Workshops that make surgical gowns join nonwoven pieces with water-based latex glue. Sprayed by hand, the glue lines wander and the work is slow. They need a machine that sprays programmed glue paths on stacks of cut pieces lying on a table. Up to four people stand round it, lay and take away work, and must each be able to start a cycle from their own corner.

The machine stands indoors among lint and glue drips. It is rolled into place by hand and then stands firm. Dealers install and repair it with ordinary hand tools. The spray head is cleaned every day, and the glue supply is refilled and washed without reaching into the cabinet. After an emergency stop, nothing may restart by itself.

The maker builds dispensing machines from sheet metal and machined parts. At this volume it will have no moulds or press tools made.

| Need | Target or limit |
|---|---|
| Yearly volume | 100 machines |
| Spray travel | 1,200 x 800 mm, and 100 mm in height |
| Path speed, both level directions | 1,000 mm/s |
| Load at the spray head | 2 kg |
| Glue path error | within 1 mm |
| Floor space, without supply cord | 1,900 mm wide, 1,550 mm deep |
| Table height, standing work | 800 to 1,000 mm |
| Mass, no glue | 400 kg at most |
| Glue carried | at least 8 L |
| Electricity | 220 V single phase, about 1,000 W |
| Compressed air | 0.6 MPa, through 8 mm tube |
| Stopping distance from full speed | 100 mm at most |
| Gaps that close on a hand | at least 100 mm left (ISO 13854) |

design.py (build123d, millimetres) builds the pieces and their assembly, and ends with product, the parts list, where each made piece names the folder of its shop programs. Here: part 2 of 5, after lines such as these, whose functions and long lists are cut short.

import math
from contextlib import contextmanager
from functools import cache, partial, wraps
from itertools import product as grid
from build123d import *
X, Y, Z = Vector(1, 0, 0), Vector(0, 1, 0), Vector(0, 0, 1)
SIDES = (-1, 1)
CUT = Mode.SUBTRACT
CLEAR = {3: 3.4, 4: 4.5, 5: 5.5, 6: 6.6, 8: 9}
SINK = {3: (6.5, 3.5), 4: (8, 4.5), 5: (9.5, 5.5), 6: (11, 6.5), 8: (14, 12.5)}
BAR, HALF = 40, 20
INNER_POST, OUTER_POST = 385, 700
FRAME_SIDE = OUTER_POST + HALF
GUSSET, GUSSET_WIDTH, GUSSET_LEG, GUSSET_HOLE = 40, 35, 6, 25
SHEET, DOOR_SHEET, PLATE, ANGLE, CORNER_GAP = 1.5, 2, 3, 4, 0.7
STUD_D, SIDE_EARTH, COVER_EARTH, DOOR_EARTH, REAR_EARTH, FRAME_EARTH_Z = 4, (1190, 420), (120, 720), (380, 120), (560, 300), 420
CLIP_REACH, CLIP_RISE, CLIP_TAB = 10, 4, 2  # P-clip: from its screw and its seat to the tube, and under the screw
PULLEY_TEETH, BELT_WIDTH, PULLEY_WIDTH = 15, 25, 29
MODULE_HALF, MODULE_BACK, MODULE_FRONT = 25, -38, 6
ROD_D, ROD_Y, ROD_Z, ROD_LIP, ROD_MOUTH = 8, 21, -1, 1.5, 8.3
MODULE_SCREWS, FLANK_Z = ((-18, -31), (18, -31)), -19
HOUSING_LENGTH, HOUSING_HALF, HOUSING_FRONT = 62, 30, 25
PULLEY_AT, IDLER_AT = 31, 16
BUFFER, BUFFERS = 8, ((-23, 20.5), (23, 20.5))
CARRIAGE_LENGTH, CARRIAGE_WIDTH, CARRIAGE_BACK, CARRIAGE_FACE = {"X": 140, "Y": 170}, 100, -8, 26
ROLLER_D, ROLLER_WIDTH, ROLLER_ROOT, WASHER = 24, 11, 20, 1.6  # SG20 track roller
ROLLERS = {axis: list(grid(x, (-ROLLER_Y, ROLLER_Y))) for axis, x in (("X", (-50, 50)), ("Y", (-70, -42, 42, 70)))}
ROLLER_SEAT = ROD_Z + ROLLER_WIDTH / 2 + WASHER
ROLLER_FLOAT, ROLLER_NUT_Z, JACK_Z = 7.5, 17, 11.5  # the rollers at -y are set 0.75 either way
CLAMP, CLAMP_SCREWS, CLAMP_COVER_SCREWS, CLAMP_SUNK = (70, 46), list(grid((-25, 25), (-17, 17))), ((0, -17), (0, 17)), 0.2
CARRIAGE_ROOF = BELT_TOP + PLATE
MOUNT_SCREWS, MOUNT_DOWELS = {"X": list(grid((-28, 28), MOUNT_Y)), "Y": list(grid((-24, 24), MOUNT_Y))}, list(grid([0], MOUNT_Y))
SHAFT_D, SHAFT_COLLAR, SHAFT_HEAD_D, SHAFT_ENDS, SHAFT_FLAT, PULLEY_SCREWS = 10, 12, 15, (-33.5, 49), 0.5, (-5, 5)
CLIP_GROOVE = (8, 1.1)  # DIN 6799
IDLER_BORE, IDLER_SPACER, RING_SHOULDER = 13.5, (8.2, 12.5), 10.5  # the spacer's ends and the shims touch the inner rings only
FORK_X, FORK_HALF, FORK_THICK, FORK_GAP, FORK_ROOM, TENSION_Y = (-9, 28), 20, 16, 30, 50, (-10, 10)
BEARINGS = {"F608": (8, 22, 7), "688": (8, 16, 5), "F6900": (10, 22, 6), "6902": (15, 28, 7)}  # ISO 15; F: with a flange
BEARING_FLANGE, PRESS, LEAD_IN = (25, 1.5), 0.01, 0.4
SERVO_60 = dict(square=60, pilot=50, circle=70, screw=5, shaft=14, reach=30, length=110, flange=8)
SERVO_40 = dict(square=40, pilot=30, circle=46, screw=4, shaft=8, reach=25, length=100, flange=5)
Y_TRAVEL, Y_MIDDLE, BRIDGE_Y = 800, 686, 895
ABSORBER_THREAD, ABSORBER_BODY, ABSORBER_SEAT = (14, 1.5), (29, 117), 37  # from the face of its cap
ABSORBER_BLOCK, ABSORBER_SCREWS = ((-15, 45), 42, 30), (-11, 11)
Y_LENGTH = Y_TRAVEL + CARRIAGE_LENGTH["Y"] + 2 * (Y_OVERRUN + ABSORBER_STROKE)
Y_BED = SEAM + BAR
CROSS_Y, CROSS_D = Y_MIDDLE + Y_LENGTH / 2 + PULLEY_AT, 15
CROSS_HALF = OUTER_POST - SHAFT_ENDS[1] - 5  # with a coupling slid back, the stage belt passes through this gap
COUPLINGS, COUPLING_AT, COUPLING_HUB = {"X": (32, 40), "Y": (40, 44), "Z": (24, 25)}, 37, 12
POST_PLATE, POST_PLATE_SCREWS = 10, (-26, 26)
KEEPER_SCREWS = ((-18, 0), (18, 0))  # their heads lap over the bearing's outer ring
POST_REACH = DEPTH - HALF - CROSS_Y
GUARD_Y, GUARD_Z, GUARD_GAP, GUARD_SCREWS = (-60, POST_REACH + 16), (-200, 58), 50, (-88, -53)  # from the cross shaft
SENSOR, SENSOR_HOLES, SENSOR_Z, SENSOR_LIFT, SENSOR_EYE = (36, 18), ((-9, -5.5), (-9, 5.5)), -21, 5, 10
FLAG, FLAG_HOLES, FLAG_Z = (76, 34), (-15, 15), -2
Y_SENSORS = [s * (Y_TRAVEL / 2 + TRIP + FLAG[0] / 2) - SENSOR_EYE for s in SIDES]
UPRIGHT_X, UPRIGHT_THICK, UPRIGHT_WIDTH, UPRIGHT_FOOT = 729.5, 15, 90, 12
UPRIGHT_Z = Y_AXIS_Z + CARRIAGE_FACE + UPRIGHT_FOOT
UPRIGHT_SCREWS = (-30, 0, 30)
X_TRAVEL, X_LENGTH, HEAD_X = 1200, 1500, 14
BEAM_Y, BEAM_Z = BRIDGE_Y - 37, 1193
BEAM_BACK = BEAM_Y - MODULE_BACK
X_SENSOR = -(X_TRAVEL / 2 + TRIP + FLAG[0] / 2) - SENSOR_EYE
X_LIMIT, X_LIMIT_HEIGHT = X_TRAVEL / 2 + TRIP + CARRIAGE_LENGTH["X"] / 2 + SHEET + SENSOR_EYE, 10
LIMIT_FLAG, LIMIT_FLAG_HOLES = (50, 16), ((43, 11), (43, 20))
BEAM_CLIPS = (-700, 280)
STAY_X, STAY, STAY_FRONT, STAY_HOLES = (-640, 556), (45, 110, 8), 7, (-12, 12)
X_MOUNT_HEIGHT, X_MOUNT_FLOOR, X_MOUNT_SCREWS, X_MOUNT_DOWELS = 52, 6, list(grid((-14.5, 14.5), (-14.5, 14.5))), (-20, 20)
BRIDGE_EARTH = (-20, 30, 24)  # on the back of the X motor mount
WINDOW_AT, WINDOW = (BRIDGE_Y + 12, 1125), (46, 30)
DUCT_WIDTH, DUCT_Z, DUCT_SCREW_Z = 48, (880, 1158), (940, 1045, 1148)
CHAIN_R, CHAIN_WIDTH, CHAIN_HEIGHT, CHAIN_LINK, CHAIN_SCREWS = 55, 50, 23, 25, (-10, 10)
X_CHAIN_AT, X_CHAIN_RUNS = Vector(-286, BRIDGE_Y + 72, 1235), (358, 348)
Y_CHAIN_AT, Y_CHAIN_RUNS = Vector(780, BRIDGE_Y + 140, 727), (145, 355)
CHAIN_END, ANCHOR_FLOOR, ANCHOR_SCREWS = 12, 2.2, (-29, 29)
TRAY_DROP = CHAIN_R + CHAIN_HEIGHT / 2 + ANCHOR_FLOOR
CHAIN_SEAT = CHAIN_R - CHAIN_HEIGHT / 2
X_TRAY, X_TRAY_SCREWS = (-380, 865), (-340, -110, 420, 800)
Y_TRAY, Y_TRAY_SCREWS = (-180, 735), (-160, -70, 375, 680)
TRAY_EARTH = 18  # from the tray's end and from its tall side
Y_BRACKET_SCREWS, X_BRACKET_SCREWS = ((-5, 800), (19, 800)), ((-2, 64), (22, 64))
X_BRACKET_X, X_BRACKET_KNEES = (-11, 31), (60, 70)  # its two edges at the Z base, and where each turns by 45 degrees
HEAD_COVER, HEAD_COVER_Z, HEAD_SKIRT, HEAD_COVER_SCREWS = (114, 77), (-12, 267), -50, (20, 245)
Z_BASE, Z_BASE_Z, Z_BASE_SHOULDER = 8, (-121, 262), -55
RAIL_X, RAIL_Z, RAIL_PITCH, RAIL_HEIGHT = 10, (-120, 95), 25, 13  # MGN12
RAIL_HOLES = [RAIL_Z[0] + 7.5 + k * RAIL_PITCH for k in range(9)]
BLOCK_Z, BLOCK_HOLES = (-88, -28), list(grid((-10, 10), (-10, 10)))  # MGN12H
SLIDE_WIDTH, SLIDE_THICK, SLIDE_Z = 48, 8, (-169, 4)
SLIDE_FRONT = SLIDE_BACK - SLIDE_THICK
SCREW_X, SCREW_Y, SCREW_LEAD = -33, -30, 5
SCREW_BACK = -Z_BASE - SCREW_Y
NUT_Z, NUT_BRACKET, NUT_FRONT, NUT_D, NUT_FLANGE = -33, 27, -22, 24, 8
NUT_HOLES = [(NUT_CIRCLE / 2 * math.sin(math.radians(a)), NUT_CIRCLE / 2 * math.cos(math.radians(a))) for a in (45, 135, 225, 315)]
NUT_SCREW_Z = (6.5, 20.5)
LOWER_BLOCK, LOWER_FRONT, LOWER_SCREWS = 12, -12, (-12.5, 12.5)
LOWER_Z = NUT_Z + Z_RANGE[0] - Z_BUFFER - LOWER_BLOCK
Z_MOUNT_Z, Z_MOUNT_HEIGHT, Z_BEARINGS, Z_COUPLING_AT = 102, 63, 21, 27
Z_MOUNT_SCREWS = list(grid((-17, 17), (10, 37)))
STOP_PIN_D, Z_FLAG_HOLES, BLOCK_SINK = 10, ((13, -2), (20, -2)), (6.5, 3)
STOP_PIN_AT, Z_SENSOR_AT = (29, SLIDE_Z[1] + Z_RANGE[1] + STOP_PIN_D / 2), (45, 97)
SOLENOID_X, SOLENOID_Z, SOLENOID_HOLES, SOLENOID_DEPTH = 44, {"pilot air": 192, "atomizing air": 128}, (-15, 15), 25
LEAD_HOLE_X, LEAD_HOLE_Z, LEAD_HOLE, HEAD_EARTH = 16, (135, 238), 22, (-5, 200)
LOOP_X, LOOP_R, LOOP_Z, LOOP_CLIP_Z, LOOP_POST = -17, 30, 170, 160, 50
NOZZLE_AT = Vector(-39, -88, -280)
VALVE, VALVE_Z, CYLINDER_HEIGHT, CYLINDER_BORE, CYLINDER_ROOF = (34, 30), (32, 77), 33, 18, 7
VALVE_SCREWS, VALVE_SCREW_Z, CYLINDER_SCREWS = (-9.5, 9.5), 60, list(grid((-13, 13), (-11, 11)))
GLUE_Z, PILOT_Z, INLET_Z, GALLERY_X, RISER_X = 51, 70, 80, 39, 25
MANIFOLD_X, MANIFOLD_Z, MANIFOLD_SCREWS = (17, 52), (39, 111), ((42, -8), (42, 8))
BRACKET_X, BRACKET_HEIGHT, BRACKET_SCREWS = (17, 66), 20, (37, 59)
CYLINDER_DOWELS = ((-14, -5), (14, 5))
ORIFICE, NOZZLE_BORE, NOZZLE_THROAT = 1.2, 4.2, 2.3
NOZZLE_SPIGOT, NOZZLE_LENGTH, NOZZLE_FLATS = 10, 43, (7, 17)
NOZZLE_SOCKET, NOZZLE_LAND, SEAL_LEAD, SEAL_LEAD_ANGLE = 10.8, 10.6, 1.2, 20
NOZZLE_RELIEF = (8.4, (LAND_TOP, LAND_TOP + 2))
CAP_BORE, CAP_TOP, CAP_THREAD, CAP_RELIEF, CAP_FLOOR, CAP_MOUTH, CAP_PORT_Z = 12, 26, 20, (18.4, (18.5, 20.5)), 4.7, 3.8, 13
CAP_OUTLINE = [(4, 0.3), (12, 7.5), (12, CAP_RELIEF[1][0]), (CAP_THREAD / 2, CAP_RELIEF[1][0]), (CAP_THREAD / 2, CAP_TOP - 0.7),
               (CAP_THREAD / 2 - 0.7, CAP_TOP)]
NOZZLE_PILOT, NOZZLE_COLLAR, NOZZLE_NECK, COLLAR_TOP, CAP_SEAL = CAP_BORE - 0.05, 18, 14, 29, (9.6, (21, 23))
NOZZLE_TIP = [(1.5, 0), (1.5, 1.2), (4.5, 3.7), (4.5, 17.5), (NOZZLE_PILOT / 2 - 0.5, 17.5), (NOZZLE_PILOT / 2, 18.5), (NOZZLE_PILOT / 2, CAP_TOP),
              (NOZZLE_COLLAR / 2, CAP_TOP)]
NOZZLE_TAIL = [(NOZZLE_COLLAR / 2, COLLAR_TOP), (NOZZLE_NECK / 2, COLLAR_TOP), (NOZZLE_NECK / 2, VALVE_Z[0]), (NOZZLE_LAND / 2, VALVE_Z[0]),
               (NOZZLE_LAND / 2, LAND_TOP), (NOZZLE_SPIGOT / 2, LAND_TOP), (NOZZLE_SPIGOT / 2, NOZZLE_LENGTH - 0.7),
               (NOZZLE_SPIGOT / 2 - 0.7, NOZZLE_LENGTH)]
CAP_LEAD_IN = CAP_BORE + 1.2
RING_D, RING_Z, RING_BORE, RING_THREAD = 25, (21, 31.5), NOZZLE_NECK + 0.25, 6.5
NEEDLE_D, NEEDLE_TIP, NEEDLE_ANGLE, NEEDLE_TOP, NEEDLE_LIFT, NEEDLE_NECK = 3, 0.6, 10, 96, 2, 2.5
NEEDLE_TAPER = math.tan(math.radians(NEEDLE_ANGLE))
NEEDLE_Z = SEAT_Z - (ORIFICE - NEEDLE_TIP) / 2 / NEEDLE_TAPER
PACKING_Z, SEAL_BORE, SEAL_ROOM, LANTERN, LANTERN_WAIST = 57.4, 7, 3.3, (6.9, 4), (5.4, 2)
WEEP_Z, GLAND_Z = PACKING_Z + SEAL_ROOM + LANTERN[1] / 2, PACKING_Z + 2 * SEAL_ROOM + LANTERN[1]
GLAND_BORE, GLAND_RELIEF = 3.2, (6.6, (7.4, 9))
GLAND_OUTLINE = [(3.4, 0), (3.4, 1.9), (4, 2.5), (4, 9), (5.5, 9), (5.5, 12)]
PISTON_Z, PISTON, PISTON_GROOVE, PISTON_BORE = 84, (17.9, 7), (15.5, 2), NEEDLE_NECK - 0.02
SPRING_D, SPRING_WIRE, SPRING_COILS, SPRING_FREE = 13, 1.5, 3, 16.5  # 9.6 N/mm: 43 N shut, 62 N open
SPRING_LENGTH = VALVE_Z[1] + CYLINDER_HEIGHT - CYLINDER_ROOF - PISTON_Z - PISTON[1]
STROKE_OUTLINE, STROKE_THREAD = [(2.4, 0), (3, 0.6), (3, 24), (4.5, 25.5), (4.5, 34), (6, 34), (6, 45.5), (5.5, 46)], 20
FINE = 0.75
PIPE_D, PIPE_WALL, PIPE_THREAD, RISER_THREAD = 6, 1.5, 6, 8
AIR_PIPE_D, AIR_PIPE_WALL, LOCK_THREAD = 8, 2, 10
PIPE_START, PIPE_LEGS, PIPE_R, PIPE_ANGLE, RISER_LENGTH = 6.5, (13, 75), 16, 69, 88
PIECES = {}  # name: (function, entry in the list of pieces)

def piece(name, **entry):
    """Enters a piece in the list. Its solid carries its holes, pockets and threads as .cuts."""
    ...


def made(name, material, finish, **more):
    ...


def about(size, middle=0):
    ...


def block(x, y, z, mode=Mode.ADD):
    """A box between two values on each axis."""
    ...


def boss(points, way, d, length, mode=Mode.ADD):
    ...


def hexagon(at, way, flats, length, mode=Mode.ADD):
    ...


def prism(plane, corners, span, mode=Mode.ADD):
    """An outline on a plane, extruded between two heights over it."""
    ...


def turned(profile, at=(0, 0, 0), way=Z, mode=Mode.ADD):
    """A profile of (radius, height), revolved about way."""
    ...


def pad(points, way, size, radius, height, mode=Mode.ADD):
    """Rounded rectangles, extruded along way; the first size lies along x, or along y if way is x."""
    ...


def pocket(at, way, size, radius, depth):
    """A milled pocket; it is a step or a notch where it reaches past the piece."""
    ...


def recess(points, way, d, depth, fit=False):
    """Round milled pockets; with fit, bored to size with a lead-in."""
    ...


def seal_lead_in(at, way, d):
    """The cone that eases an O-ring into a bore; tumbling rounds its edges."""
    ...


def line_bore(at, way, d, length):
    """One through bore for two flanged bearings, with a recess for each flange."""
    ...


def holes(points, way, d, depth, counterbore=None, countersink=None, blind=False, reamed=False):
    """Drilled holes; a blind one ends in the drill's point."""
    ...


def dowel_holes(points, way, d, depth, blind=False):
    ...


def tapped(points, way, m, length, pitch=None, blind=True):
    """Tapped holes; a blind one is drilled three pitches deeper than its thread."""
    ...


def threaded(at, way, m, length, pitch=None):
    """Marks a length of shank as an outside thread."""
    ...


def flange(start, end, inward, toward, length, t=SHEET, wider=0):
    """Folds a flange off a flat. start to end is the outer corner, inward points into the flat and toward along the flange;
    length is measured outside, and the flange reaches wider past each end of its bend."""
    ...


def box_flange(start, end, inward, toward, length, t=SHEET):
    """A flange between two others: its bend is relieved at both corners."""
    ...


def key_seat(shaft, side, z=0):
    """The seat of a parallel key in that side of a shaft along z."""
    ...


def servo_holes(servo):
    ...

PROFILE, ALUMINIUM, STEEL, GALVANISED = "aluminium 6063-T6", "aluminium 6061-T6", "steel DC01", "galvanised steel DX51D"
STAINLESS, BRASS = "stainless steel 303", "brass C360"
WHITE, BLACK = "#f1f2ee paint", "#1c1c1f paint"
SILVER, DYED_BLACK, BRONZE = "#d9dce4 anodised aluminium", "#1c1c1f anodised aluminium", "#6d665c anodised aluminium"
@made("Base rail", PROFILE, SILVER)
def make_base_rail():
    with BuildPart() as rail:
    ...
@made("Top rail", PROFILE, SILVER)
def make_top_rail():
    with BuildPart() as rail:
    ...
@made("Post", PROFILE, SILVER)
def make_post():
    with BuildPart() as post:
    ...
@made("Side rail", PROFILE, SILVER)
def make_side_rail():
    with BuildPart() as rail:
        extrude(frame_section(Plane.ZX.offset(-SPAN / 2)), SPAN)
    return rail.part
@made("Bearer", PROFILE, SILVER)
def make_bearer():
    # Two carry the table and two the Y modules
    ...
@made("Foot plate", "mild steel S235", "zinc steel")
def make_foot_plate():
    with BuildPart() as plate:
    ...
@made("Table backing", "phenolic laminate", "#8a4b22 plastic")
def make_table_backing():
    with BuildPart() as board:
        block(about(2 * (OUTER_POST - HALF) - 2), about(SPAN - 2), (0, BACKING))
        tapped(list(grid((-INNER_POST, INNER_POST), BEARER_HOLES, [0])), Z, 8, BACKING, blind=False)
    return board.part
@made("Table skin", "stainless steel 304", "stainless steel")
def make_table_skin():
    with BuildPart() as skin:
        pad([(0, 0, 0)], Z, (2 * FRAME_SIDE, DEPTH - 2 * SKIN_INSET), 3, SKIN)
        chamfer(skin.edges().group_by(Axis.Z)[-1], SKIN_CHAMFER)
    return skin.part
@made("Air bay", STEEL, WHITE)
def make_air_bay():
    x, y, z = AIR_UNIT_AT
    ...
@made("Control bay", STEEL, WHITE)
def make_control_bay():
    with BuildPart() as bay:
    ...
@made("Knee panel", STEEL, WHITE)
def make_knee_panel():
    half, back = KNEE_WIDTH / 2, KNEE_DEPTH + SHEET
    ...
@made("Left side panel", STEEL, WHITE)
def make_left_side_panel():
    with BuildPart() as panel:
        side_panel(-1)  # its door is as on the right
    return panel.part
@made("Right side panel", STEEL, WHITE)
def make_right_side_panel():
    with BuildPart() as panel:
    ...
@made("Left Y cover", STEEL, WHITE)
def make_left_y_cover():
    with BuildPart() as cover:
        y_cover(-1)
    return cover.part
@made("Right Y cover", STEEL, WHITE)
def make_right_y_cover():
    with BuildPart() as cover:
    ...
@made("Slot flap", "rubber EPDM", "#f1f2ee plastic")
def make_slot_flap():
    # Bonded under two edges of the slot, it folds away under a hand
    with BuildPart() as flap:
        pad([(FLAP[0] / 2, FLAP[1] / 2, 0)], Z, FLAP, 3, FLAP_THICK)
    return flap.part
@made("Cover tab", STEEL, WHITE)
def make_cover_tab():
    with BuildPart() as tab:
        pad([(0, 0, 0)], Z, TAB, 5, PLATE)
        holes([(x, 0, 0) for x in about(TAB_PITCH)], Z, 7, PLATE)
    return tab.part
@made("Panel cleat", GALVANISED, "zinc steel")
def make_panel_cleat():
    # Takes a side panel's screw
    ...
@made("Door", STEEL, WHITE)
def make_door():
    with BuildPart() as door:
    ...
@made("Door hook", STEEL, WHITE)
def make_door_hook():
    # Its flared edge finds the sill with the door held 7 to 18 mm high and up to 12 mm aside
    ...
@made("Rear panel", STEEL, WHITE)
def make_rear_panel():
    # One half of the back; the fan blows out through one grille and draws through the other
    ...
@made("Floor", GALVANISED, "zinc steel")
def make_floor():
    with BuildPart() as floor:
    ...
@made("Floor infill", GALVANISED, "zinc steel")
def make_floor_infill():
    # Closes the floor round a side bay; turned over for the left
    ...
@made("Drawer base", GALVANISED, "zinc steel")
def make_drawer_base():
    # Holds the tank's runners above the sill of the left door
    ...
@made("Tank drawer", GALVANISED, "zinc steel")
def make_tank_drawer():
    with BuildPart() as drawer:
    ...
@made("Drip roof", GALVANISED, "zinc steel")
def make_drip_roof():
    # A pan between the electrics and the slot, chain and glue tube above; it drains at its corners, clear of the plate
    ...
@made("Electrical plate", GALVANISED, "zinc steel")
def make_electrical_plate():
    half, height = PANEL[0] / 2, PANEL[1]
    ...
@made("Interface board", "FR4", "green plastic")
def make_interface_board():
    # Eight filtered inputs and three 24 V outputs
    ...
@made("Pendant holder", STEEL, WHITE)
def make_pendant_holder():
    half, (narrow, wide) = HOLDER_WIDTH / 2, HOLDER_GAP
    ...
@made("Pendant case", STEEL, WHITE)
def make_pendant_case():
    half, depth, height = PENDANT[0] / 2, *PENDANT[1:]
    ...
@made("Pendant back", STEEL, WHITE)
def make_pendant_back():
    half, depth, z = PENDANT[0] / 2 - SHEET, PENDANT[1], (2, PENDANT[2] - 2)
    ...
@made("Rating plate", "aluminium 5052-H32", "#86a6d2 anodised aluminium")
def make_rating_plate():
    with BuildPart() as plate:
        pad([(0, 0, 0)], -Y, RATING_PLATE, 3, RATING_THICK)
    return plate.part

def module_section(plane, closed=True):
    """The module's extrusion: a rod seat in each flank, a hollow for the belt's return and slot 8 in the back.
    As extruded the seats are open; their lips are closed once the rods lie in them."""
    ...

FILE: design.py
def module_profile(length, sensors, closed):
    """sensors: where each switch stands, and which way its nose points."""
    extrude(module_section(Plane.YZ.offset(-length / 2), closed), length)
    for s in SIDES:
        tapped([(s * length / 2, y, z) for y, z in MODULE_SCREWS], X * -s, 6, 18)
    tapped([(x + s * u, MODULE_HALF, SENSOR_Z + v) for x, s in sensors for u, v in SENSOR_HOLES], -Y, 3, 8)


def x_profile(closed):
    with BuildPart() as beam:
        module_profile(X_LENGTH, [(X_SENSOR, 1), (X_LIMIT, -1)], closed)
        tapped([(x, MODULE_HALF, FLANK_Z) for x in BEAM_CLIPS], -Y, 4, 12, blind=False)
        tapped([(x + u, -MODULE_HALF, FLANK_Z) for x in STAY_X for u in STAY_HOLES], Y, 4, 12, blind=False)
    return beam.part


def y_profile(closed):
    with BuildPart() as beam:
        module_profile(Y_LENGTH, [(x, 1) for x in Y_SENSORS], closed)
    return beam.part


@made("X profile", PROFILE, BRONZE, set=True)
def make_x_profile():
    return x_profile(closed=True)


@made("Y profile", PROFILE, BRONZE, set=True)
def make_y_profile():
    return y_profile(closed=True)


@made("X rod", "hardened shaft steel", "steel")
def make_x_rod():
    with BuildPart() as rod:
        boss([(-X_LENGTH / 2, 0, 0)], X, ROD_D, X_LENGTH)
    return rod.part


@made("Y rod", "hardened shaft steel", "steel")
def make_y_rod():
    with BuildPart() as rod:
        boss([(-Y_LENGTH / 2, 0, 0)], X, ROD_D, Y_LENGTH)
    return rod.part


def end_housing(width, depth):
    """A module's end block, with a room of that width and depth open toward the profile."""
    block((0, HOUSING_LENGTH), (-HOUSING_HALF, HOUSING_HALF), (MODULE_BACK, HOUSING_FRONT))
    pocket((0, 0, 0), X, (width, 35), 7.5, depth)
    holes([(HOUSING_LENGTH, y, z) for y, z in MODULE_SCREWS], -X, CLEAR[6], HOUSING_LENGTH, SINK[6])
    tapped([(0, y, z) for y, z in BUFFERS], X, 4, 8)


@made("Drive housing", ALUMINIUM, DYED_BLACK)
def make_drive_housing():
    with BuildPart() as housing:
        end_housing(35, PULLEY_AT + 16)
        line_bore((PULLEY_AT, HOUSING_HALF, 0), -Y, BEARINGS["F6900"][1], 2 * HOUSING_HALF)
        tapped([(PULLEY_AT + x, HOUSING_HALF, z) for x, z in X_MOUNT_SCREWS], -Y, 4, 8)
        dowel_holes([(PULLEY_AT + x, HOUSING_HALF, 0) for x in X_MOUNT_DOWELS], -Y, 3.98, 6, blind=True)
    return housing.part


@made("Idler housing", ALUMINIUM, DYED_BLACK)
def make_idler_housing():
    with BuildPart() as housing:
        end_housing(2 * FORK_HALF + 0.4, FORK_ROOM)
        holes([(HOUSING_LENGTH, y, 0) for y in TENSION_Y], -X, CLEAR[5], HOUSING_LENGTH - FORK_ROOM, SINK[5])
        tapped([(HOUSING_LENGTH, 0, 0)], -X, 5, HOUSING_LENGTH - FORK_ROOM, blind=False)
    return housing.part


@made("Idler fork", ALUMINIUM, "aluminium")
def make_idler_fork():
    # Two screws draw it outward by up to 6 mm, their tips then 1.6 mm from the belt, and a third locks them
    with BuildPart() as fork:
        block(FORK_X, (-FORK_HALF, FORK_HALF), about(FORK_THICK))
        pocket((-2, 0, FORK_THICK / 2), -Z, (36, FORK_GAP), 3.5, FORK_THICK)
        dowel_holes([(0, FORK_HALF, 0)], -Y, 7.98, 2 * FORK_HALF)
        tapped([(FORK_X[1], y, 0) for y in TENSION_Y], -X, 5, 12, blind=False)
    return fork.part


SPACER_LENGTH, SPACER_CHAMFER = PULLEY_WIDTH - 2 * BEARINGS["688"][2], (IDLER_SPACER[1] - RING_SHOULDER) / 2
SPACER_OUTLINE = [(RING_SHOULDER / 2, 0), (IDLER_SPACER[1] / 2, SPACER_CHAMFER), (IDLER_SPACER[1] / 2, SPACER_LENGTH - SPACER_CHAMFER),
                  (RING_SHOULDER / 2, SPACER_LENGTH)]


@made("Idler spacer", "free-cutting steel 11SMnPb30", "blackened steel")
def make_idler_spacer():
    # It props the two inner rings, so that the axle is pressed in against the fork's far cheek and not through the balls
    bore = IDLER_SPACER[0] / 2
    with BuildPart() as spacer:
        turned([(bore, 0), *SPACER_OUTLINE, (bore, SPACER_LENGTH)])
    return spacer.part


SHAFT_OUTLINE = [(SHAFT_D / 2 - 0.5, SHAFT_ENDS[0]), (SHAFT_D / 2, SHAFT_ENDS[0] + 0.5), (SHAFT_D / 2, HOUSING_HALF),
                 (SHAFT_COLLAR / 2, HOUSING_HALF), (SHAFT_COLLAR / 2, HOUSING_HALF + 2), (SHAFT_HEAD_D / 2, HOUSING_HALF + 3.5),
                 (SHAFT_HEAD_D / 2, SHAFT_ENDS[1] - 0.5), (SHAFT_HEAD_D / 2 - 0.5, SHAFT_ENDS[1])]


def groove(root, z, outside):
    turned([(root / 2, z[0]), (outside, z[0]), (outside, z[1]), (root / 2, z[1])], mode=CUT)


@made("Drive shaft", "steel C45", "blackened steel")
def make_drive_shaft():
    with BuildPart() as shaft:
        turned([(0, SHAFT_ENDS[0]), *SHAFT_OUTLINE, (0, SHAFT_ENDS[1])])
        groove(CLIP_GROOVE[0], (-HOUSING_HALF - CLIP_GROOVE[1], -HOUSING_HALF), SHAFT_D)
        pocket((SHAFT_D / 2, 0, 0), -X, (18, 18), 3.5, SHAFT_FLAT)
        key_seat(SHAFT_D, Y)
    return shaft.part


def carriage_body(axis):
    """A block that straddles the profile on its rollers; the belt clamp slides into its tunnel from either end."""
    length, width = CARRIAGE_LENGTH[axis], CARRIAGE_WIDTH
    block(about(length), about(width), (CARRIAGE_BACK, CARRIAGE_FACE))
    pocket((0, 0, CARRIAGE_BACK), Z, (length + 24, 2 * MODULE_HALF + 2), 10.5, CARRIAGE_ROOF - CARRIAGE_BACK)
    recess([(x, y, CARRIAGE_BACK) for x, y in ROLLERS[axis]], Z, ROLLER_D + 2, ROLLER_SEAT - CARRIAGE_BACK)
    for x, y in ROLLERS[axis]:
        if y > 0:
            tapped([(x, y, ROLLER_SEAT)], Z, 6, CARRIAGE_FACE - ROLLER_SEAT, blind=False)
        else:  # a jack screw pushes the axle toward the rod; the axle's nut slides in the pocket, and then clamps it
            pocket((x, y, CARRIAGE_FACE), -Z, (10.3, 15), 3.2, CARRIAGE_FACE - ROLLER_NUT_Z)
            holes([(x, y, ROLLER_SEAT)], Z, ROLLER_FLOAT, ROLLER_NUT_Z - ROLLER_SEAT)
            tapped([(x, -width / 2, JACK_Z)], Y, 4, 12, blind=False)
    tapped([(x, width / 2, FLAG_Z) for x in FLAG_HOLES], -Y, 3, 6)
    holes([(x, y, CARRIAGE_FACE) for x, y in CLAMP_SCREWS], -Z, CLEAR[4], CARRIAGE_FACE - CARRIAGE_ROOF, SINK[4])
    holes([(x, y, CARRIAGE_BACK) for x, y in MOUNT_SCREWS[axis]], Z, CLEAR[5], CARRIAGE_FACE - CARRIAGE_BACK, SINK[5])
    dowel_holes([(x, y, CARRIAGE_FACE) for x, y in MOUNT_DOWELS], -Z, 4.98, CARRIAGE_FACE - CARRIAGE_BACK)


@made("Carriage", ALUMINIUM, DYED_BLACK)
def make_carriage():
    end = CARRIAGE_LENGTH["X"] / 2
    with BuildPart() as carriage:
        carriage_body("X")
        for s in SIDES:
            tapped([(s * end, y, z) for y, z in BUFFERS], X * -s, 4, 9)
        tapped([(end, y, z) for y, z in LIMIT_FLAG_HOLES], -X, 3, 6)
    return carriage.part


@made("Y carriage", ALUMINIUM, DYED_BLACK)
def make_y_carriage():
    with BuildPart() as carriage:
        carriage_body("Y")
    return carriage.part


@made("Clamp cover", GALVANISED, "zinc steel")
def make_clamp_cover():
    # Shuts both ends of the belt into the clamp's teeth, in the open beside the carriage
    with BuildPart() as cover:
        pad([(0, 0, 0)], Z, CLAMP, 4, PLATE)
        holes([(x, y, 0) for x, y in CLAMP_SCREWS], Z, CLEAR[4], PLATE)
        holes([(x, y, PLATE) for x, y in CLAMP_COVER_SCREWS], -Z, CLEAR[3], PLATE, countersink=6.8 + 2 * CLAMP_SUNK)
    return cover.part


@made("Limit flag", STEEL, BLACK)
def make_limit_flag():
    # Reaches behind the X carriage from its right end, and passes 2 mm over the flat switch
    low, (back, front) = MODULE_HALF + X_LIMIT_HEIGHT + 2, about(LIMIT_FLAG[1], SENSOR_Z)
    with BuildPart() as flag:
        block((0, SHEET), (low, CARRIAGE_WIDTH / 2 - 1), (back, CARRIAGE_FACE - 1))
        flange((SHEET, low, back), (SHEET, low, front), Y, -X, LIMIT_FLAG[0])
        holes([(0, y, z) for y, z in LIMIT_FLAG_HOLES], X, CLEAR[3], SHEET)
    return flag.part


@made("Switch spacer", "acetal (POM)", "black plastic")
def make_switch_spacer():
    with BuildPart() as spacer:
        block(about(SENSOR[0]), about(SENSOR[1]), (0, SENSOR_LIFT))
        holes([(x, y, SENSOR_LIFT) for x, y in SENSOR_HOLES], -Z, CLEAR[3], SENSOR_LIFT)
    return spacer.part


@made("Switch flag", GALVANISED, "zinc steel")
def make_switch_flag():
    with BuildPart() as flag:
        pad([(0, 0, 6 - FLAG[1] / 2)], Y, FLAG, 3, SHEET)
        holes([(x, 0, 0) for x in FLAG_HOLES], Y, CLEAR[3], SHEET)
    return flag.part


@made("X motor mount", ALUMINIUM, DYED_BLACK)
def make_x_motor_mount():
    square = SERVO_60["square"]
    with BuildPart() as mount:
        block(about(square), about(square), (0, X_MOUNT_HEIGHT))
        recess([(0, 0, X_MOUNT_HEIGHT)], -Z, SERVO_60["pilot"], X_MOUNT_HEIGHT - X_MOUNT_FLOOR, fit=True)
        holes([(0, 0, 0)], Z, 19, X_MOUNT_FLOOR)
        holes([(x, y, 0) for x, y in X_MOUNT_SCREWS], Z, CLEAR[4], X_MOUNT_FLOOR)
        dowel_holes([(x, 0, 0) for x in X_MOUNT_DOWELS], Z, 4.03, X_MOUNT_FLOOR)  # they centre the motor on the drive shaft
        tapped([(x, y, X_MOUNT_HEIGHT) for x, y in servo_holes(SERVO_60)], -Z, 5, 12)
        tapped([BRIDGE_EARTH], -Y, 4, 7)
        # Key holes for the coupling's screws
        holes([(x, square / 2, COUPLING_AT - HOUSING_HALF + z) for x, _, z in coupling_screws("X")], -Y, 9, 12)
    return mount.part


# ---------------------------------------------------------------- Y drive and bridge

@made("Cross shaft", "hardened shaft steel", "steel")
def make_cross_shaft():
    with BuildPart() as shaft:
        boss([(-CROSS_HALF, 0, 0)], X, CROSS_D, 2 * CROSS_HALF)
    return shaft.part


def post_plate():
    """A plate that reaches forward from a rear post; the shaft's axis is its z axis."""
    block((GUARD_Y[0] + 4, POST_REACH + 16), about(72), (0, POST_PLATE))
    holes([(POST_REACH, y, 0) for y in POST_PLATE_SCREWS], Z, CLEAR[8], POST_PLATE)


@made("Shaft plate", ALUMINIUM, "aluminium")
def make_shaft_plate():
    _, outside, width = BEARINGS["6902"]
    with BuildPart() as plate:
        post_plate()
        recess([(0, 0, 0)], Z, outside - 3, POST_PLATE)
        tapped([(x, y, 0) for x, y in KEEPER_SCREWS], Z, 5, POST_PLATE, blind=False)
        recess([(0, 0, 0)], Z, outside - PRESS, width, fit=True)
    return plate.part


@made("Y motor plate", ALUMINIUM, "aluminium")
def make_y_motor_plate():
    # It slides down the post's slot to tension the short belt
    with BuildPart() as plate:
        post_plate()
        recess([(0, 0, 0)], Z, SERVO_60["pilot"], POST_PLATE, fit=True)
        tapped([(x, y, 0) for x, y in servo_holes(SERVO_60)], Z, 5, POST_PLATE, blind=False)
    return plate.part


@made("Stage guard", GALVANISED, "zinc steel")
def make_stage_guard():
    # A pan over the short belt; the two post plates cover its nips from the other side
    (front, rear), (low, high) = GUARD_Y, GUARD_Z
    with BuildPart() as guard:
        block((-SHEET, 0), GUARD_Y, GUARD_Z)
        box_flange((-SHEET, front, low), (-SHEET, front, high), Y, X, GUARD_GAP)
        for z, inward in ((low, Z), (high, -Z)):
            box_flange((-SHEET, front, z), (-SHEET, rear + 2 * SHEET, z), inward, X, GUARD_GAP)
        pad([(0, rear, 0)], -X, (2 * rear + CROSS_D + 5, CROSS_D + 5), 9, SHEET, CUT)
        holes([(0, POST_REACH, z) for z in GUARD_SCREWS], -X, CLEAR[5], SHEET)
    return guard.part


@made("Absorber block", ALUMINIUM, "aluminium")
def make_absorber_block():
    # Hangs under a top side rail and holds a shock absorber in the upright's way
    across, length, height = ABSORBER_BLOCK
    with BuildPart() as holder:
        block(across, about(length), (-height, 0))
        holes([(0, y, 0) for y in ABSORBER_SCREWS], -Z, CLEAR[8], height)
        tapped([(UPRIGHT_X - OUTER_POST, -length / 2, -height / 2)], Y, ABSORBER_THREAD[0], length, ABSORBER_THREAD[1], blind=False)
    return holder.part


@made("Upright foot", ALUMINIUM, "aluminium")
def make_upright_foot():
    with BuildPart() as foot:
        block(about(UPRIGHT_WIDTH), about(CARRIAGE_WIDTH), (0, UPRIGHT_FOOT))
        tapped([(x, y, 0) for x, y in MOUNT_SCREWS["Y"]], Z, 5, UPRIGHT_FOOT, blind=False)
        holes([(x, y, 0) for x, y in CLAMP_SCREWS], Z, SINK[4][0], UPRIGHT_FOOT)  # the belt clamp's screws come out through these
        holes([(x, UPRIGHT_X - OUTER_POST, 0) for x in UPRIGHT_SCREWS], Z, CLEAR[6], UPRIGHT_FOOT, SINK[6])
        dowel_holes([(x, y, 0) for x, y in MOUNT_DOWELS], Z, 5.03, UPRIGHT_FOOT)
    return foot.part


def upright():
    """A plate on edge; the beam lies in the notch at its top."""
    beam, back, half = BEAM_Z - UPRIGHT_Z, BEAM_BACK - BRIDGE_Y, UPRIGHT_THICK / 2
    block((-half, half), about(UPRIGHT_WIDTH), (0, beam + MODULE_HALF))
    pocket((half, back - 30, beam - MODULE_HALF + 32), -X, (60, 64), 4.5, UPRIGHT_THICK)
    holes([(half, back - 2, beam - MODULE_HALF + 2)], -X, 8, UPRIGHT_THICK)  # corner relief
    tapped([(half, back + GUSSET_HOLE, beam)], -X, 8, UPRIGHT_THICK, blind=False)
    tapped([(0, y, 0) for y in UPRIGHT_SCREWS], Z, 6, 18)


@made("Left upright", ALUMINIUM, WHITE)
def make_left_upright():
    with BuildPart() as plate:
        upright()
    return plate.part


@made("Right upright", ALUMINIUM, WHITE)
def make_right_upright():
    half = UPRIGHT_THICK / 2
    with BuildPart() as plate:
        upright()
        pocket((half, WINDOW_AT[0] - BRIDGE_Y, WINDOW_AT[1] - UPRIGHT_Z), -X, WINDOW, 4.5, UPRIGHT_THICK)
        tapped([(half, y, z - UPRIGHT_Z) for y, z in Y_BRACKET_SCREWS], -X, 5, UPRIGHT_THICK, blind=False)
        for s in SIDES:
            tapped([(0, s * UPRIGHT_WIDTH / 2, z - UPRIGHT_Z) for z in DUCT_SCREW_Z], Y * -s, 4, 9)
    return plate.part


@made("Upright duct", STEEL, WHITE)
def make_upright_duct():
    half, outside, height = UPRIGHT_WIDTH / 2 + SHEET, DUCT_WIDTH - UPRIGHT_THICK / 2, DUCT_Z[1] - DUCT_Z[0]
    with BuildPart() as duct:
        block((outside - SHEET, outside), (-half, half), (0, height))
        for s in SIDES:
            flange((outside, s * half, 0), (outside, s * half, height), Y * -s, -X, DUCT_WIDTH)
            holes([(0, s * half, z - DUCT_Z[0]) for z in DUCT_SCREW_Z], Y * -s, CLEAR[4], SHEET)
    return duct.part


def chain_tray(ends, wall, slot_z, screws, anchor):
    """A trough under a chain, from the floor below the bend's middle; its tall side is screwed to a slot."""
    lip = CHAIN_WIDTH / 2 + 12
    block(ends, (-wall, lip), (-SHEET, 0))
    flange((ends[0], -wall, -SHEET), (ends[1], -wall, -SHEET), Y, Z, slot_z + 13)
    flange((ends[0], lip, -SHEET), (ends[1], lip, -SHEET), -Y, Z, 10)
    holes([(x, -wall, slot_z) for x in screws], Y, CLEAR[5], SHEET)
    holes([(anchor - CHAIN_END, y, 0) for y in ANCHOR_SCREWS], -Z, CLEAR[4], SHEET)
    holes([(ends[1] - TRAY_EARTH, TRAY_EARTH - wall, 0)], -Z, STUD_D, SHEET)


@made("Tray stay", ALUMINIUM, "aluminium")
def make_tray_stay():
    # Screwed under the beam, it carries the X chain's tray
    width, length, thick = STAY
    drop, back = BEAM_Z - MODULE_HALF - (X_CHAIN_AT.Z - TRAY_DROP - SHEET), FLANK_Z - MODULE_BACK - 1
    with BuildPart() as stay:
        block(about(width), (-STAY_FRONT, length - STAY_FRONT), (-thick, 0))
        pocket((0, back + length / 2, 0), -Z, (width + 24, length), 10.5, drop)
        holes([(x, 0, 0) for x in STAY_HOLES], -Z, CLEAR[4], thick)
    return stay.part


@made("X chain tray", STEEL, BLACK)
def make_x_chain_tray():
    with BuildPart() as tray:
        chain_tray(X_TRAY, X_CHAIN_AT.Y - BEAM_BACK, BEAM_Z - X_CHAIN_AT.Z + TRAY_DROP, X_TRAY_SCREWS, X_CHAIN_RUNS[1])
    return tray.part


@made("Y chain tray", STEEL, BLACK)
def make_y_chain_tray():
    with BuildPart() as tray:
        chain_tray(Y_TRAY, Y_CHAIN_AT.X - FRAME_SIDE, Y_BED - HALF - Y_CHAIN_AT.Z + TRAY_DROP, Y_TRAY_SCREWS, Y_CHAIN_RUNS[1])
    return tray.part


Y_BRACKET_AT = Vector(UPRIGHT_X + UPRIGHT_THICK / 2, BRIDGE_Y, Y_CHAIN_AT.Z + CHAIN_SEAT)
HEAD_AT = Vector(HEAD_X, BEAM_Y - CARRIAGE_FACE, BEAM_Z)
X_BRACKET_Z = X_CHAIN_AT.Z + CHAIN_SEAT - BEAM_Z


@made("Y chain bracket", GALVANISED, "zinc steel")
def make_y_chain_bracket():
    end = Y_CHAIN_AT - Y * (Y_CHAIN_RUNS[0] - CHAIN_END) - Y_BRACKET_AT
    y = about(44, end.Y)
    with BuildPart() as bracket:
        block((0, end.X + CHAIN_WIDTH / 2), y, (-ANGLE, 0))
        flange((0, y[0], -ANGLE), (0, y[1], -ANGLE), X, Z, 44, ANGLE)
        holes([(0, u, z - Y_BRACKET_AT.Z) for u, z in Y_BRACKET_SCREWS], X, CLEAR[5], ANGLE)
        tapped([(end.X + u, end.Y, 0) for u in CHAIN_SCREWS], -Z, 4, ANGLE, blind=False)
    return bracket.part


@made("X chain bracket", GALVANISED, "zinc steel")
def make_x_chain_bracket():
    # It reaches round the solenoid's coil and lies under the chain's end only, out of the bend's way
    end, x = X_CHAIN_AT + X * (X_CHAIN_RUNS[0] - CHAIN_END) - HEAD_AT, X_BRACKET_X
    left, right = ([(root, 0), (root, knee), (tip, knee + tip - root), (tip, end.Y + CHAIN_WIDTH / 2)]
                   for root, knee, tip in zip(x, X_BRACKET_KNEES, about(2 * CHAIN_END, end.X)))
    with BuildPart() as bracket:
        prism(Plane.XY, right + left[::-1], (-ANGLE, 0))
        flange((x[0], 0, 0), (x[1], 0, 0), Y, -Z, 30, ANGLE)
        holes([(u, 0, z - X_BRACKET_Z) for u, z in X_BRACKET_SCREWS], Y, CLEAR[5], ANGLE)
        tapped([(end.X, end.Y + u, 0) for u in CHAIN_SCREWS], -Z, 4, ANGLE, blind=False)
    return bracket.part

# ---------------------------------------------------------------- head

@made("Z base", ALUMINIUM, "#55565a anodised aluminium")
def make_z_base():
    half, front = HEAD_COVER[0] / 2 - SHEET, lambda points: [(x, -Z_BASE, z) for x, z in points]
    small = [(RAIL_X, z) for z in RAIL_HOLES] + [(Z_SENSOR_AT[0] + v, Z_SENSOR_AT[1] - u) for u, v in SENSOR_HOLES]
    small += [(SOLENOID_X, z + u) for z in SOLENOID_Z.values() for u in SOLENOID_HOLES]
    with BuildPart() as base:
        block((-half, half), (-Z_BASE, 0), Z_BASE_Z)
        for s in SIDES:  # only a tongue under the rail reaches below the carriage
            pocket((RAIL_X + s * 48, -Z_BASE, Z_BASE_SHOULDER - 40), Y, (66, 80), 7.5, Z_BASE)
        tapped(front(MOUNT_SCREWS["X"]), Y, 5, Z_BASE, blind=False)
        holes(front([(SCREW_X + x, Z_MOUNT_Z + z) for x, z in Z_MOUNT_SCREWS]), Y, CLEAR[4], Z_BASE)
        holes(front([(LEAD_HOLE_X, z) for z in LEAD_HOLE_Z]), Y, LEAD_HOLE, Z_BASE)
        dowel_holes([(x, 0, z) for x, z in MOUNT_DOWELS], -Y, 5.03, Z_BASE)
        dowel_holes(front([STOP_PIN_AT]), Y, STOP_PIN_D - 0.02, Z_BASE)
        tapped(front(small), Y, 3, Z_BASE, blind=False)
        tapped(front([HEAD_EARTH, *((SCREW_X + x, LOWER_Z + LOWER_BLOCK / 2) for x in LOWER_SCREWS)]), Y, 4, Z_BASE, blind=False)
        tapped(front([(LOOP_X + LOOP_R + CLIP_REACH, LOOP_CLIP_Z)]), Y, 4, Z_BASE, blind=False)
        tapped(front(X_BRACKET_SCREWS), Y, 5, Z_BASE, blind=False)
        for s in SIDES:
            tapped([(s * half, -Z_BASE / 2, z) for z in HEAD_COVER_SCREWS], X * -s, 3, 8)
    return base.part


@made("Z motor mount", ALUMINIUM, DYED_BLACK)
def make_z_motor_mount():
    # Holds the ball screw's fixed bearing pair
    with BuildPart() as mount:
        block(about(2 * SCREW_BACK), about(2 * SCREW_BACK), (0, Z_MOUNT_HEIGHT))
        recess([(0, 0, Z_MOUNT_HEIGHT)], -Z, SERVO_40["pilot"], Z_MOUNT_HEIGHT - Z_BEARINGS, fit=True)
        line_bore((0, 0, Z_BEARINGS), -Z, BEARINGS["F608"][1], Z_BEARINGS)
        tapped([(y, -x, Z_MOUNT_HEIGHT) for x, y in servo_holes(SERVO_40)], -Z, 4, 9)
        tapped([(x, SCREW_BACK, z) for x, z in Z_MOUNT_SCREWS], -Y, 4, 9.5)
        holes([(-x, -SCREW_BACK, Z_COUPLING_AT + z) for x, _, z in coupling_screws("Z")], Y, 7, 14)
    return mount.part


@made("Z lower block", ALUMINIUM, DYED_BLACK)
def make_z_lower_block():
    # Steadies the screw's free end; a rubber ring on it stops the nozzle short of the table
    _, outside, width = BEARINGS["688"]
    with BuildPart() as lower:
        block(about(34), (LOWER_FRONT, SCREW_BACK), (0, LOWER_BLOCK))
        holes([(0, 0, LOWER_BLOCK)], -Z, 13.5, LOWER_BLOCK)
        recess([(0, 0, LOWER_BLOCK)], -Z, outside - PRESS, width + 1, fit=True)
        holes([(x, LOWER_FRONT, LOWER_BLOCK / 2) for x in LOWER_SCREWS], Y, CLEAR[4], SCREW_BACK - LOWER_FRONT)
    return lower.part


@made("Nut bracket", ALUMINIUM, DYED_BLACK)
def make_nut_bracket():
    rail, face = RAIL_X - SCREW_X, SLIDE_FRONT - SCREW_Y
    with BuildPart() as bracket:
        block((-17, rail + 8), (NUT_FRONT, SCREW_BACK - 2), (0, NUT_BRACKET))
        pocket((rail - SLIDE_WIDTH / 2 + 21.5, face + 15, NUT_BRACKET), -Z, (50, 30), 3.2, NUT_BRACKET)
        recess([(0, 0, NUT_BRACKET)], -Z, NUT_D, NUT_BRACKET, fit=True)
        tapped([(x, y, NUT_BRACKET) for x, y in NUT_HOLES], -Z, 4, 10)
        holes([(rail, NUT_FRONT, z) for z in NUT_SCREW_Z], Y, CLEAR[5], face - NUT_FRONT)
        tapped([(LOOP_X - LOOP_R + CLIP_REACH - SCREW_X, NUT_FRONT, NUT_BRACKET / 2)], Y, 4, 12, blind=False)
    return bracket.part


BRACKET_SCREW_Z = MANIFOLD_Z[1] + BRACKET_HEIGHT / 2


@made("Z slide", ALUMINIUM, "aluminium")
def make_z_slide():
    with BuildPart() as slide:
        block(about(SLIDE_WIDTH), (0, SLIDE_THICK), SLIDE_Z)
        holes([(x, 0, middle + z) for middle in BLOCK_Z for x, z in BLOCK_HOLES], Y, CLEAR[3], SLIDE_THICK, BLOCK_SINK)
        tapped([(x, 0, z) for x, z in Z_FLAG_HOLES], Y, 3, SLIDE_THICK, blind=False)
        holes([(NOZZLE_AT.X - RAIL_X + x, 0, NOZZLE_AT.Z + BRACKET_SCREW_Z) for x in BRACKET_SCREWS], Y, CLEAR[5], SLIDE_THICK)
        tapped([(0, 0, NUT_Z + z) for z in NUT_SCREW_Z], Y, 5, SLIDE_THICK, blind=False)
    return slide.part


@made("Z flag", GALVANISED, "zinc steel")
def make_z_flag():
    # Passes 3 mm over the Z home switch near the top of the stroke
    with BuildPart() as flag:
        pad([(26.5, 0, -6)], -Y, (35, 16), 2, SHEET)
        holes([(x, 0, z) for x, z in Z_FLAG_HOLES], -Y, CLEAR[3], SHEET)
    return flag.part


@made("Head cover", "aluminium 5052-H32", WHITE)
def make_head_cover():
    half, depth, (low, high) = HEAD_COVER[0] / 2, HEAD_COVER[1], HEAD_COVER_Z
    with BuildPart() as cover:
        block((-half, half), (-depth, SHEET - depth), (low, high))
        box_flange((-half, -depth, high), (half, -depth, high), -Z, Y, depth)
        for s in SIDES:
            box_flange((s * half, -depth, low - 2 * SHEET), (s * half, -depth, high), X * -s, Y, depth)
            block((s * half, s * (half - SHEET)), (-45, 0), (HEAD_SKIRT, low))
            holes([(s * half, -Z_BASE / 2, z) for z in HEAD_COVER_SCREWS], X * -s, CLEAR[3], SHEET)
        pad([(half, -32, 228)], -X, (34, 48), 3, SHEET, CUT)  # window at the motor's plugs
        pad([(half, -32, -14 + 24 * k) for k in range(4)], -X, (32, 10), 3, SHEET, CUT)  # vents
        holes(list(grid([half], about(20, -32), about(20, 128))), -X, CLEAR[3], SHEET)
    return cover.part


# ---------------------------------------------------------------- spray valve

@made("Valve bracket", ALUMINIUM, DYED_BLACK)
def make_valve_bracket():
    back, top = SLIDE_FRONT - NOZZLE_AT.Y, MANIFOLD_Z[1] + BRACKET_HEIGHT
    with BuildPart() as bracket:
        block(BRACKET_X, (-VALVE[1] / 2, back), (MANIFOLD_Z[1], top))
        pocket((BRACKET_X[0], back, top), -Z, (16, 40), 3.5, 5)  # clears the ball screw's lower block at the top of the stroke
        holes([(x, y, top) for x, y in MANIFOLD_SCREWS], -Z, CLEAR[5], BRACKET_HEIGHT, SINK[5])
        holes([(RISER_X, 0, top)], -Z, CLEAR[6], BRACKET_HEIGHT)
        tapped([(x, back, BRACKET_SCREW_Z) for x in BRACKET_SCREWS], -Y, 5, 10)
    return bracket.part


@made("Manifold", ALUMINIUM, "#2c2e33 anodised aluminium")
def make_manifold():
    (left, right), (low, high), seal = MANIFOLD_X, MANIFOLD_Z, (8.2, 1.2)
    with BuildPart() as manifold:
        block(MANIFOLD_X, about(VALVE[1]), MANIFOLD_Z)
        # Glue goes in at the right, down the gallery, past the cleaning plug and out to the valve
        tapped([(right, 0, z) for z in (INLET_Z, GLUE_Z)], -X, 10, 10, 1)  # DIN 3852, M10x1
        holes([(right, 0, INLET_Z)], -X, 4, right - GALLERY_X + 2, blind=True)
        holes([(GALLERY_X, 0, low)], Z, 4.2, INLET_Z - low, blind=True)
        tapped([(GALLERY_X, 0, low)], Z, 5, 6)
        holes([(left, 0, GLUE_Z)], X, 4, right - left - 8, seal)
        # Pilot air comes down from the riser
        tapped([(RISER_X, 0, high)], -Z, PIPE_D, PIPE_THREAD + 1.5, FINE)
        holes([(RISER_X, 0, high)], -Z, 5.25, high - PILOT_Z + 2, blind=True)
        holes([(left, 0, PILOT_Z)], X, 3, RISER_X - left - 1, seal, blind=True)
        tapped([(left, y, VALVE_SCREW_Z) for y in VALVE_SCREWS], X, 4, 8)
        tapped([(x, y, high) for x, y in MANIFOLD_SCREWS], -Z, 5, 12)
    return manifold.part


@made("Valve body", STAINLESS, "stainless steel")
def make_valve_body():
    (low, high), right = VALVE_Z, VALVE[0] / 2
    with BuildPart() as body:
        block(about(VALVE[0]), about(VALVE[1]), VALVE_Z)
        tapped([(0, 0, low)], Z, NOZZLE_SPIGOT, NOZZLE_LENGTH - low + 2, 1)
        holes([(0, 0, low)], Z, 6, GLUE_Z - low + 4, (NOZZLE_SOCKET, NOZZLE_RELIEF[1][1] - low), blind=True)
        seal_lead_in((0, 0, low), Z, NOZZLE_SOCKET)
        holes([(0, 0, high)], -Z, GLAND_BORE, high - GLUE_Z - 3, (SEAL_BORE, high - PACKING_Z))
        tapped([(0, 0, high)], -Z, 8, 8.5, 1)
        holes([(-right, 0, WEEP_Z)], X, 2, right - 3)  # a leak of either seal comes out here
        holes([(right, 0, GLUE_Z)], -X, 4, right - 1, blind=True)
        holes([(right, 0, PILOT_Z)], -X, 3, right - 7, blind=True)
        holes([(7.5, 0, high)], -Z, 2.5, high - PILOT_Z, blind=True)
        holes([(right, y, VALVE_SCREW_Z) for y in VALVE_SCREWS], -X, CLEAR[4], VALVE[0])
        tapped([(x, y, high) for x, y in CYLINDER_SCREWS], -Z, 3, 8.5)
        dowel_holes([(x, y, high) for x, y in CYLINDER_DOWELS], -Z, 2.98, 5, blind=True)
    return body.part


@made("Valve cylinder", ALUMINIUM, DYED_BLACK)
def make_valve_cylinder():
    with BuildPart() as cylinder:
        block(about(VALVE[0]), about(VALVE[1]), (0, CYLINDER_HEIGHT))
        recess([(0, 0, 0)], Z, 23, 1.2)
        recess([(0, 0, 1.2)], Z, CYLINDER_BORE, CYLINDER_HEIGHT - CYLINDER_ROOF - 1.2, fit=True)
        tapped([(0, 0, CYLINDER_HEIGHT)], -Z, 6, CYLINDER_ROOF, FINE, blind=False)
        holes([(0, 7.5, CYLINDER_HEIGHT)], -Z, 1.5, CYLINDER_ROOF)  # vent of the spring's room
        holes([(x, y, CYLINDER_HEIGHT) for x, y in CYLINDER_SCREWS], -Z, CLEAR[3], CYLINDER_HEIGHT)
        dowel_holes([(x, y, 0) for x, y in CYLINDER_DOWELS], Z, 3.07, 4, blind=True)  # they centre the bore on the needle
    return cylinder.part


@made("Nozzle", STAINLESS, "stainless steel")
def make_nozzle():
    across, flats_top = NOZZLE_FLATS
    with BuildPart() as nozzle:
        turned([(0, 0), *NOZZLE_TIP, *NOZZLE_TAIL, (0, NOZZLE_LENGTH)])
        groove(*NOZZLE_RELIEF, NOZZLE_SPIGOT)
        groove(*CAP_SEAL, CAP_BORE)
        holes([(0, 0, NOZZLE_LENGTH)], -Z, NOZZLE_BORE, NOZZLE_LENGTH - NOZZLE_THROAT, blind=True)
        holes([(0, 0, 0)], Z, ORIFICE, NOZZLE_THROAT)
        for s in SIDES:  # flats for a 7 mm spanner, bare once the cap is off
            pocket((s * (across / 2 + 5), 0, 0), Z, (10, 18), 4.5, flats_top)
        threaded((0, 0, NOZZLE_LENGTH), -Z, NOZZLE_SPIGOT, NOZZLE_LENGTH - NOZZLE_RELIEF[1][1], 1)
    return nozzle.part


@made("Air cap", BRASS, "brass")
def make_air_cap():
    # It slides on the nozzle's pilot with its pipe at any angle, and comes off straight down without turning
    with BuildPart() as cap:
        turned([(0, CAP_OUTLINE[0][1]), *CAP_OUTLINE, (0, CAP_TOP)])
        groove(*CAP_RELIEF, CAP_THREAD)
        holes([(0, 0, CAP_TOP)], -Z, CAP_BORE, CAP_TOP - CAP_FLOOR, countersink=CAP_LEAD_IN, blind=True, reamed=True)
        holes([(0, 0, 0)], Z, CAP_MOUTH, CAP_FLOOR)
        threaded((0, 0, CAP_TOP), -Z, CAP_THREAD, CAP_TOP - CAP_RELIEF[1][1], 1)
        tapped([(-CAP_OUTLINE[1][0], 0, CAP_PORT_Z)], X, AIR_PIPE_D, 8, 1, blind=False)
    return cap.part


RING_OUTLINE = [(RING_D / 2 - 0.5, RING_Z[0]), (RING_D / 2, RING_Z[0] + 0.5), (RING_D / 2, RING_Z[1] - 0.5), (RING_D / 2 - 0.5, RING_Z[1])]


@made("Union ring", BRASS, "brass")
def make_union_ring():
    # Knurled, and captive over the nozzle's collar; five turns draw the air cap up against that collar
    with BuildPart() as ring:
        turned([(RING_BORE / 2, RING_Z[0]), *RING_OUTLINE, (RING_BORE / 2, RING_Z[1])])
        recess([(0, 0, RING_Z[0])], Z, CAP_THREAD - 1, COLLAR_TOP - RING_Z[0])
        tapped([(0, 0, RING_Z[0])], Z, CAP_THREAD, RING_THREAD, 1, blind=False)
    return ring.part


NEEDLE_LENGTH, NEEDLE_CONE = NEEDLE_TOP - NEEDLE_Z, (NEEDLE_D - NEEDLE_TIP) / 2 / NEEDLE_TAPER
NEEDLE_OUTLINE = [(NEEDLE_TIP / 2, 0), (NEEDLE_D / 2, NEEDLE_CONE), (NEEDLE_D / 2, PISTON_Z - NEEDLE_Z), (NEEDLE_NECK / 2, PISTON_Z - NEEDLE_Z),
                  (NEEDLE_NECK / 2, NEEDLE_LENGTH - 0.3), (NEEDLE_NECK / 2 - 0.3, NEEDLE_LENGTH)]


@made("Needle", "stainless steel 420", "stainless steel")
def make_needle():
    # The piston is pressed down to its shoulder
    with BuildPart() as needle:
        turned([(0, 0), *NEEDLE_OUTLINE, (0, NEEDLE_LENGTH)])
    return needle.part


@made("Lantern ring", BRASS, "brass")
def make_lantern_ring():
    # Parts the glue seal from the air seal and vents the room between them
    d, length = LANTERN
    with BuildPart() as ring:
        turned([(GLAND_BORE / 2, 0), (d / 2, 0), (d / 2, length), (GLAND_BORE / 2, length)])
        groove(LANTERN_WAIST[0], about(LANTERN_WAIST[1], length / 2), d)
        holes([(-LANTERN_WAIST[0] / 2, 0, length / 2)], X, 1.5, LANTERN_WAIST[0])
    return ring.part


@made("Packing gland", BRASS, "brass")
def make_packing_gland():
    # Its head seats on the body; its nose guides the needle and shuts the packing in
    top = GLAND_OUTLINE[-1][1]
    with BuildPart() as gland:
        turned([(GLAND_BORE / 2, 0), *GLAND_OUTLINE, (GLAND_BORE / 2, top)])
        groove(*GLAND_RELIEF, 8)
        pocket((0, 0, top), -Z, (15, 1.8), 0.8, 1.5)
        threaded((0, 0, GLAND_RELIEF[1][0]), -Z, 8, GLAND_RELIEF[1][0] - GLAND_OUTLINE[1][1], 1)
    return gland.part


PISTON_OUTLINE = [(PISTON[0] / 2 - 0.4, 0), (PISTON[0] / 2, 0.4), (PISTON[0] / 2, PISTON[1] - 0.4), (PISTON[0] / 2 - 0.4, PISTON[1])]


@made("Piston", BRASS, "brass")
def make_piston():
    with BuildPart() as piston:
        turned([(PISTON_BORE / 2, 0), *PISTON_OUTLINE, (PISTON_BORE / 2, PISTON[1])])
        groove(PISTON_GROOVE[0], about(PISTON_GROOVE[1], PISTON[1] / 2), PISTON[0])
    return piston.part


@made("Needle spring", "stainless steel 304", "stainless steel")
def make_needle_spring():
    with BuildPart() as spring:
        boss([(0, 0, 0)], Z, SPRING_D, SPRING_LENGTH)
        boss([(0, 0, 0)], Z, SPRING_D - 2 * SPRING_WIRE, SPRING_LENGTH, CUT)
    return spring.part


@made("Stroke screw", STAINLESS, "stainless steel")
def make_stroke_screw():
    with BuildPart() as screw:
        turned([(0, 0), *STROKE_OUTLINE, (0, STROKE_OUTLINE[-1][1])])
        threaded((0, 0, 0), Z, 6, STROKE_THREAD, FINE)
    return screw.part


PIPE_WAY = (-X).rotate(Axis.Y, PIPE_ANGLE)
PIPE_KNEE = Vector(-PIPE_LEGS[0], 0, PIPE_R) + (-Z).rotate(Axis.Y, PIPE_ANGLE) * PIPE_R
PIPE_END = PIPE_KNEE + PIPE_WAY * PIPE_LEGS[1]


@made("Air pipe", "stainless steel 304", "stainless steel")
def make_air_pipe():
    with BuildPart() as pipe:
        with BuildLine() as path:
            Line((0, 0, 0), (-PIPE_LEGS[0], 0, 0))
            TangentArc((-PIPE_LEGS[0], 0, 0), PIPE_KNEE, tangent=-X)
            Line(PIPE_KNEE, PIPE_END)
        with BuildSketch(Plane.YZ):
            Circle(AIR_PIPE_D / 2)
            Circle(AIR_PIPE_D / 2 - AIR_PIPE_WALL, mode=CUT)
        sweep(path=path.wire())
        threaded((0, 0, 0), -X, AIR_PIPE_D, LOCK_THREAD, 1)
        threaded(PIPE_END, -PIPE_WAY, AIR_PIPE_D, LOCK_THREAD, 1)
    return pipe.part


@made("Pilot riser", "stainless steel 304", "stainless steel")
def make_pilot_riser():
    with BuildPart() as pipe:
        boss([(0, 0, 0)], Z, PIPE_D, RISER_LENGTH)
        boss([(0, 0, 0)], Z, PIPE_D - 2 * PIPE_WALL, RISER_LENGTH, CUT)
        threaded((0, 0, 0), Z, PIPE_D, RISER_THREAD, FINE)
        threaded((0, 0, RISER_LENGTH), -Z, PIPE_D, RISER_THREAD, FINE)
    return pipe.part


# ---------------------------------------------------------------- standard parts

# Head diameter, head height and key
HEADS = {"Cap screw": ("ISO4762", {3: (5.5, 3, 2.5), 4: (7, 4, 3), 5: (8.5, 5, 4), 6: (10, 6, 5), 8: (13, 8, 6)}),
         "Button screw": ("ISO7380", {3: (5.7, 1.65, 2), 4: (7.6, 2.2, 2.5), 5: (9.5, 2.75, 3), 6: (10.5, 3.3, 4)}),
         "Flat screw": ("ISO10642", {3: (6.72, 1.86, 2), 8: (17.9, 4.96, 5)})}
CAP, BUTTON, FLAT = HEADS
CLINCH = {3: (4.2, 6.3, 1.5), 4: (5.4, 7.9, 2), 5: (6.4, 8.7, 2), 6: (8.7, 11, 4)}  # shank, body, height


def standard(name, function, **entry):
    if name not in PIECES:
        piece(name, **entry)(function)
    return name


def make_screw(kind, m, length):
    d, height, key = HEADS[kind][1][m]
    r = d / 2
    head = {CAP: [(m / 2, 0), (r, 0), (r, 0.9 * height), (0.9 * r, height), (0, height)],
            BUTTON: [(m / 2, 0), (r, 0), (r, 0.2 * height), (0.8 * r, 0.65 * height), (0.7 * key, height), (0, height)],
            FLAT: [(m / 2, -height), (r, 0), (0, 0)]}[kind]
    with BuildPart() as screw:
        turned([(0, -length), (m / 2 - 0.4, -length), (m / 2, 0.4 - length), *head])
        hexagon((0, 0, head[-1][1]), -Z, key, 0.55 * height, CUT)
    return screw.part


def make_ring(bore, outside, height):
    with BuildPart() as ring:
        turned([(bore / 2, 0), (outside / 2, 0), (outside / 2, height), (bore / 2, height)])
    return ring.part


def make_outer_ring(bore, outside, width, flanged):
    """The outer ring with its two seals, which lie a little under its faces."""
    seal, race, r = bore / 2, (bore + outside) / 4, outside / 2
    half = [(seal, 0.2), (race, 0.2), (race, 0), (r - 0.3, 0), (r, 0.3)]
    with BuildPart() as ring:
        turned(half + [(x, width - z) for x, z in half[::-1]])
        if flanged:
            across, thick = BEARING_FLANGE
            turned([(race, 0), (across / 2, 0), (across / 2, thick), (race, thick)])
    return ring.part


def make_dowel(d, length):
    with BuildPart() as pin:
        boss([(0, 0, 0)], Z, d, length)
        chamfer(pin.edges().filter_by(GeomType.CIRCLE), d / 10)
    return pin.part


def make_nut(m, pitch, flats, height):
    with BuildPart() as nut:
        hexagon((0, 0, 0), Z, flats, height)
        tapped([(0, 0, 0)], Z, m, height, pitch, blind=False)
    return nut.part


def make_clinch_nut(m):
    shank, body, height = CLINCH[m]
    with BuildPart() as nut:
        turned([(m / 2, -0.9), (shank / 2, -0.9), (shank / 2, 0), (body / 2, 0), (body / 2, height), (m / 2, height)])
    return nut.part
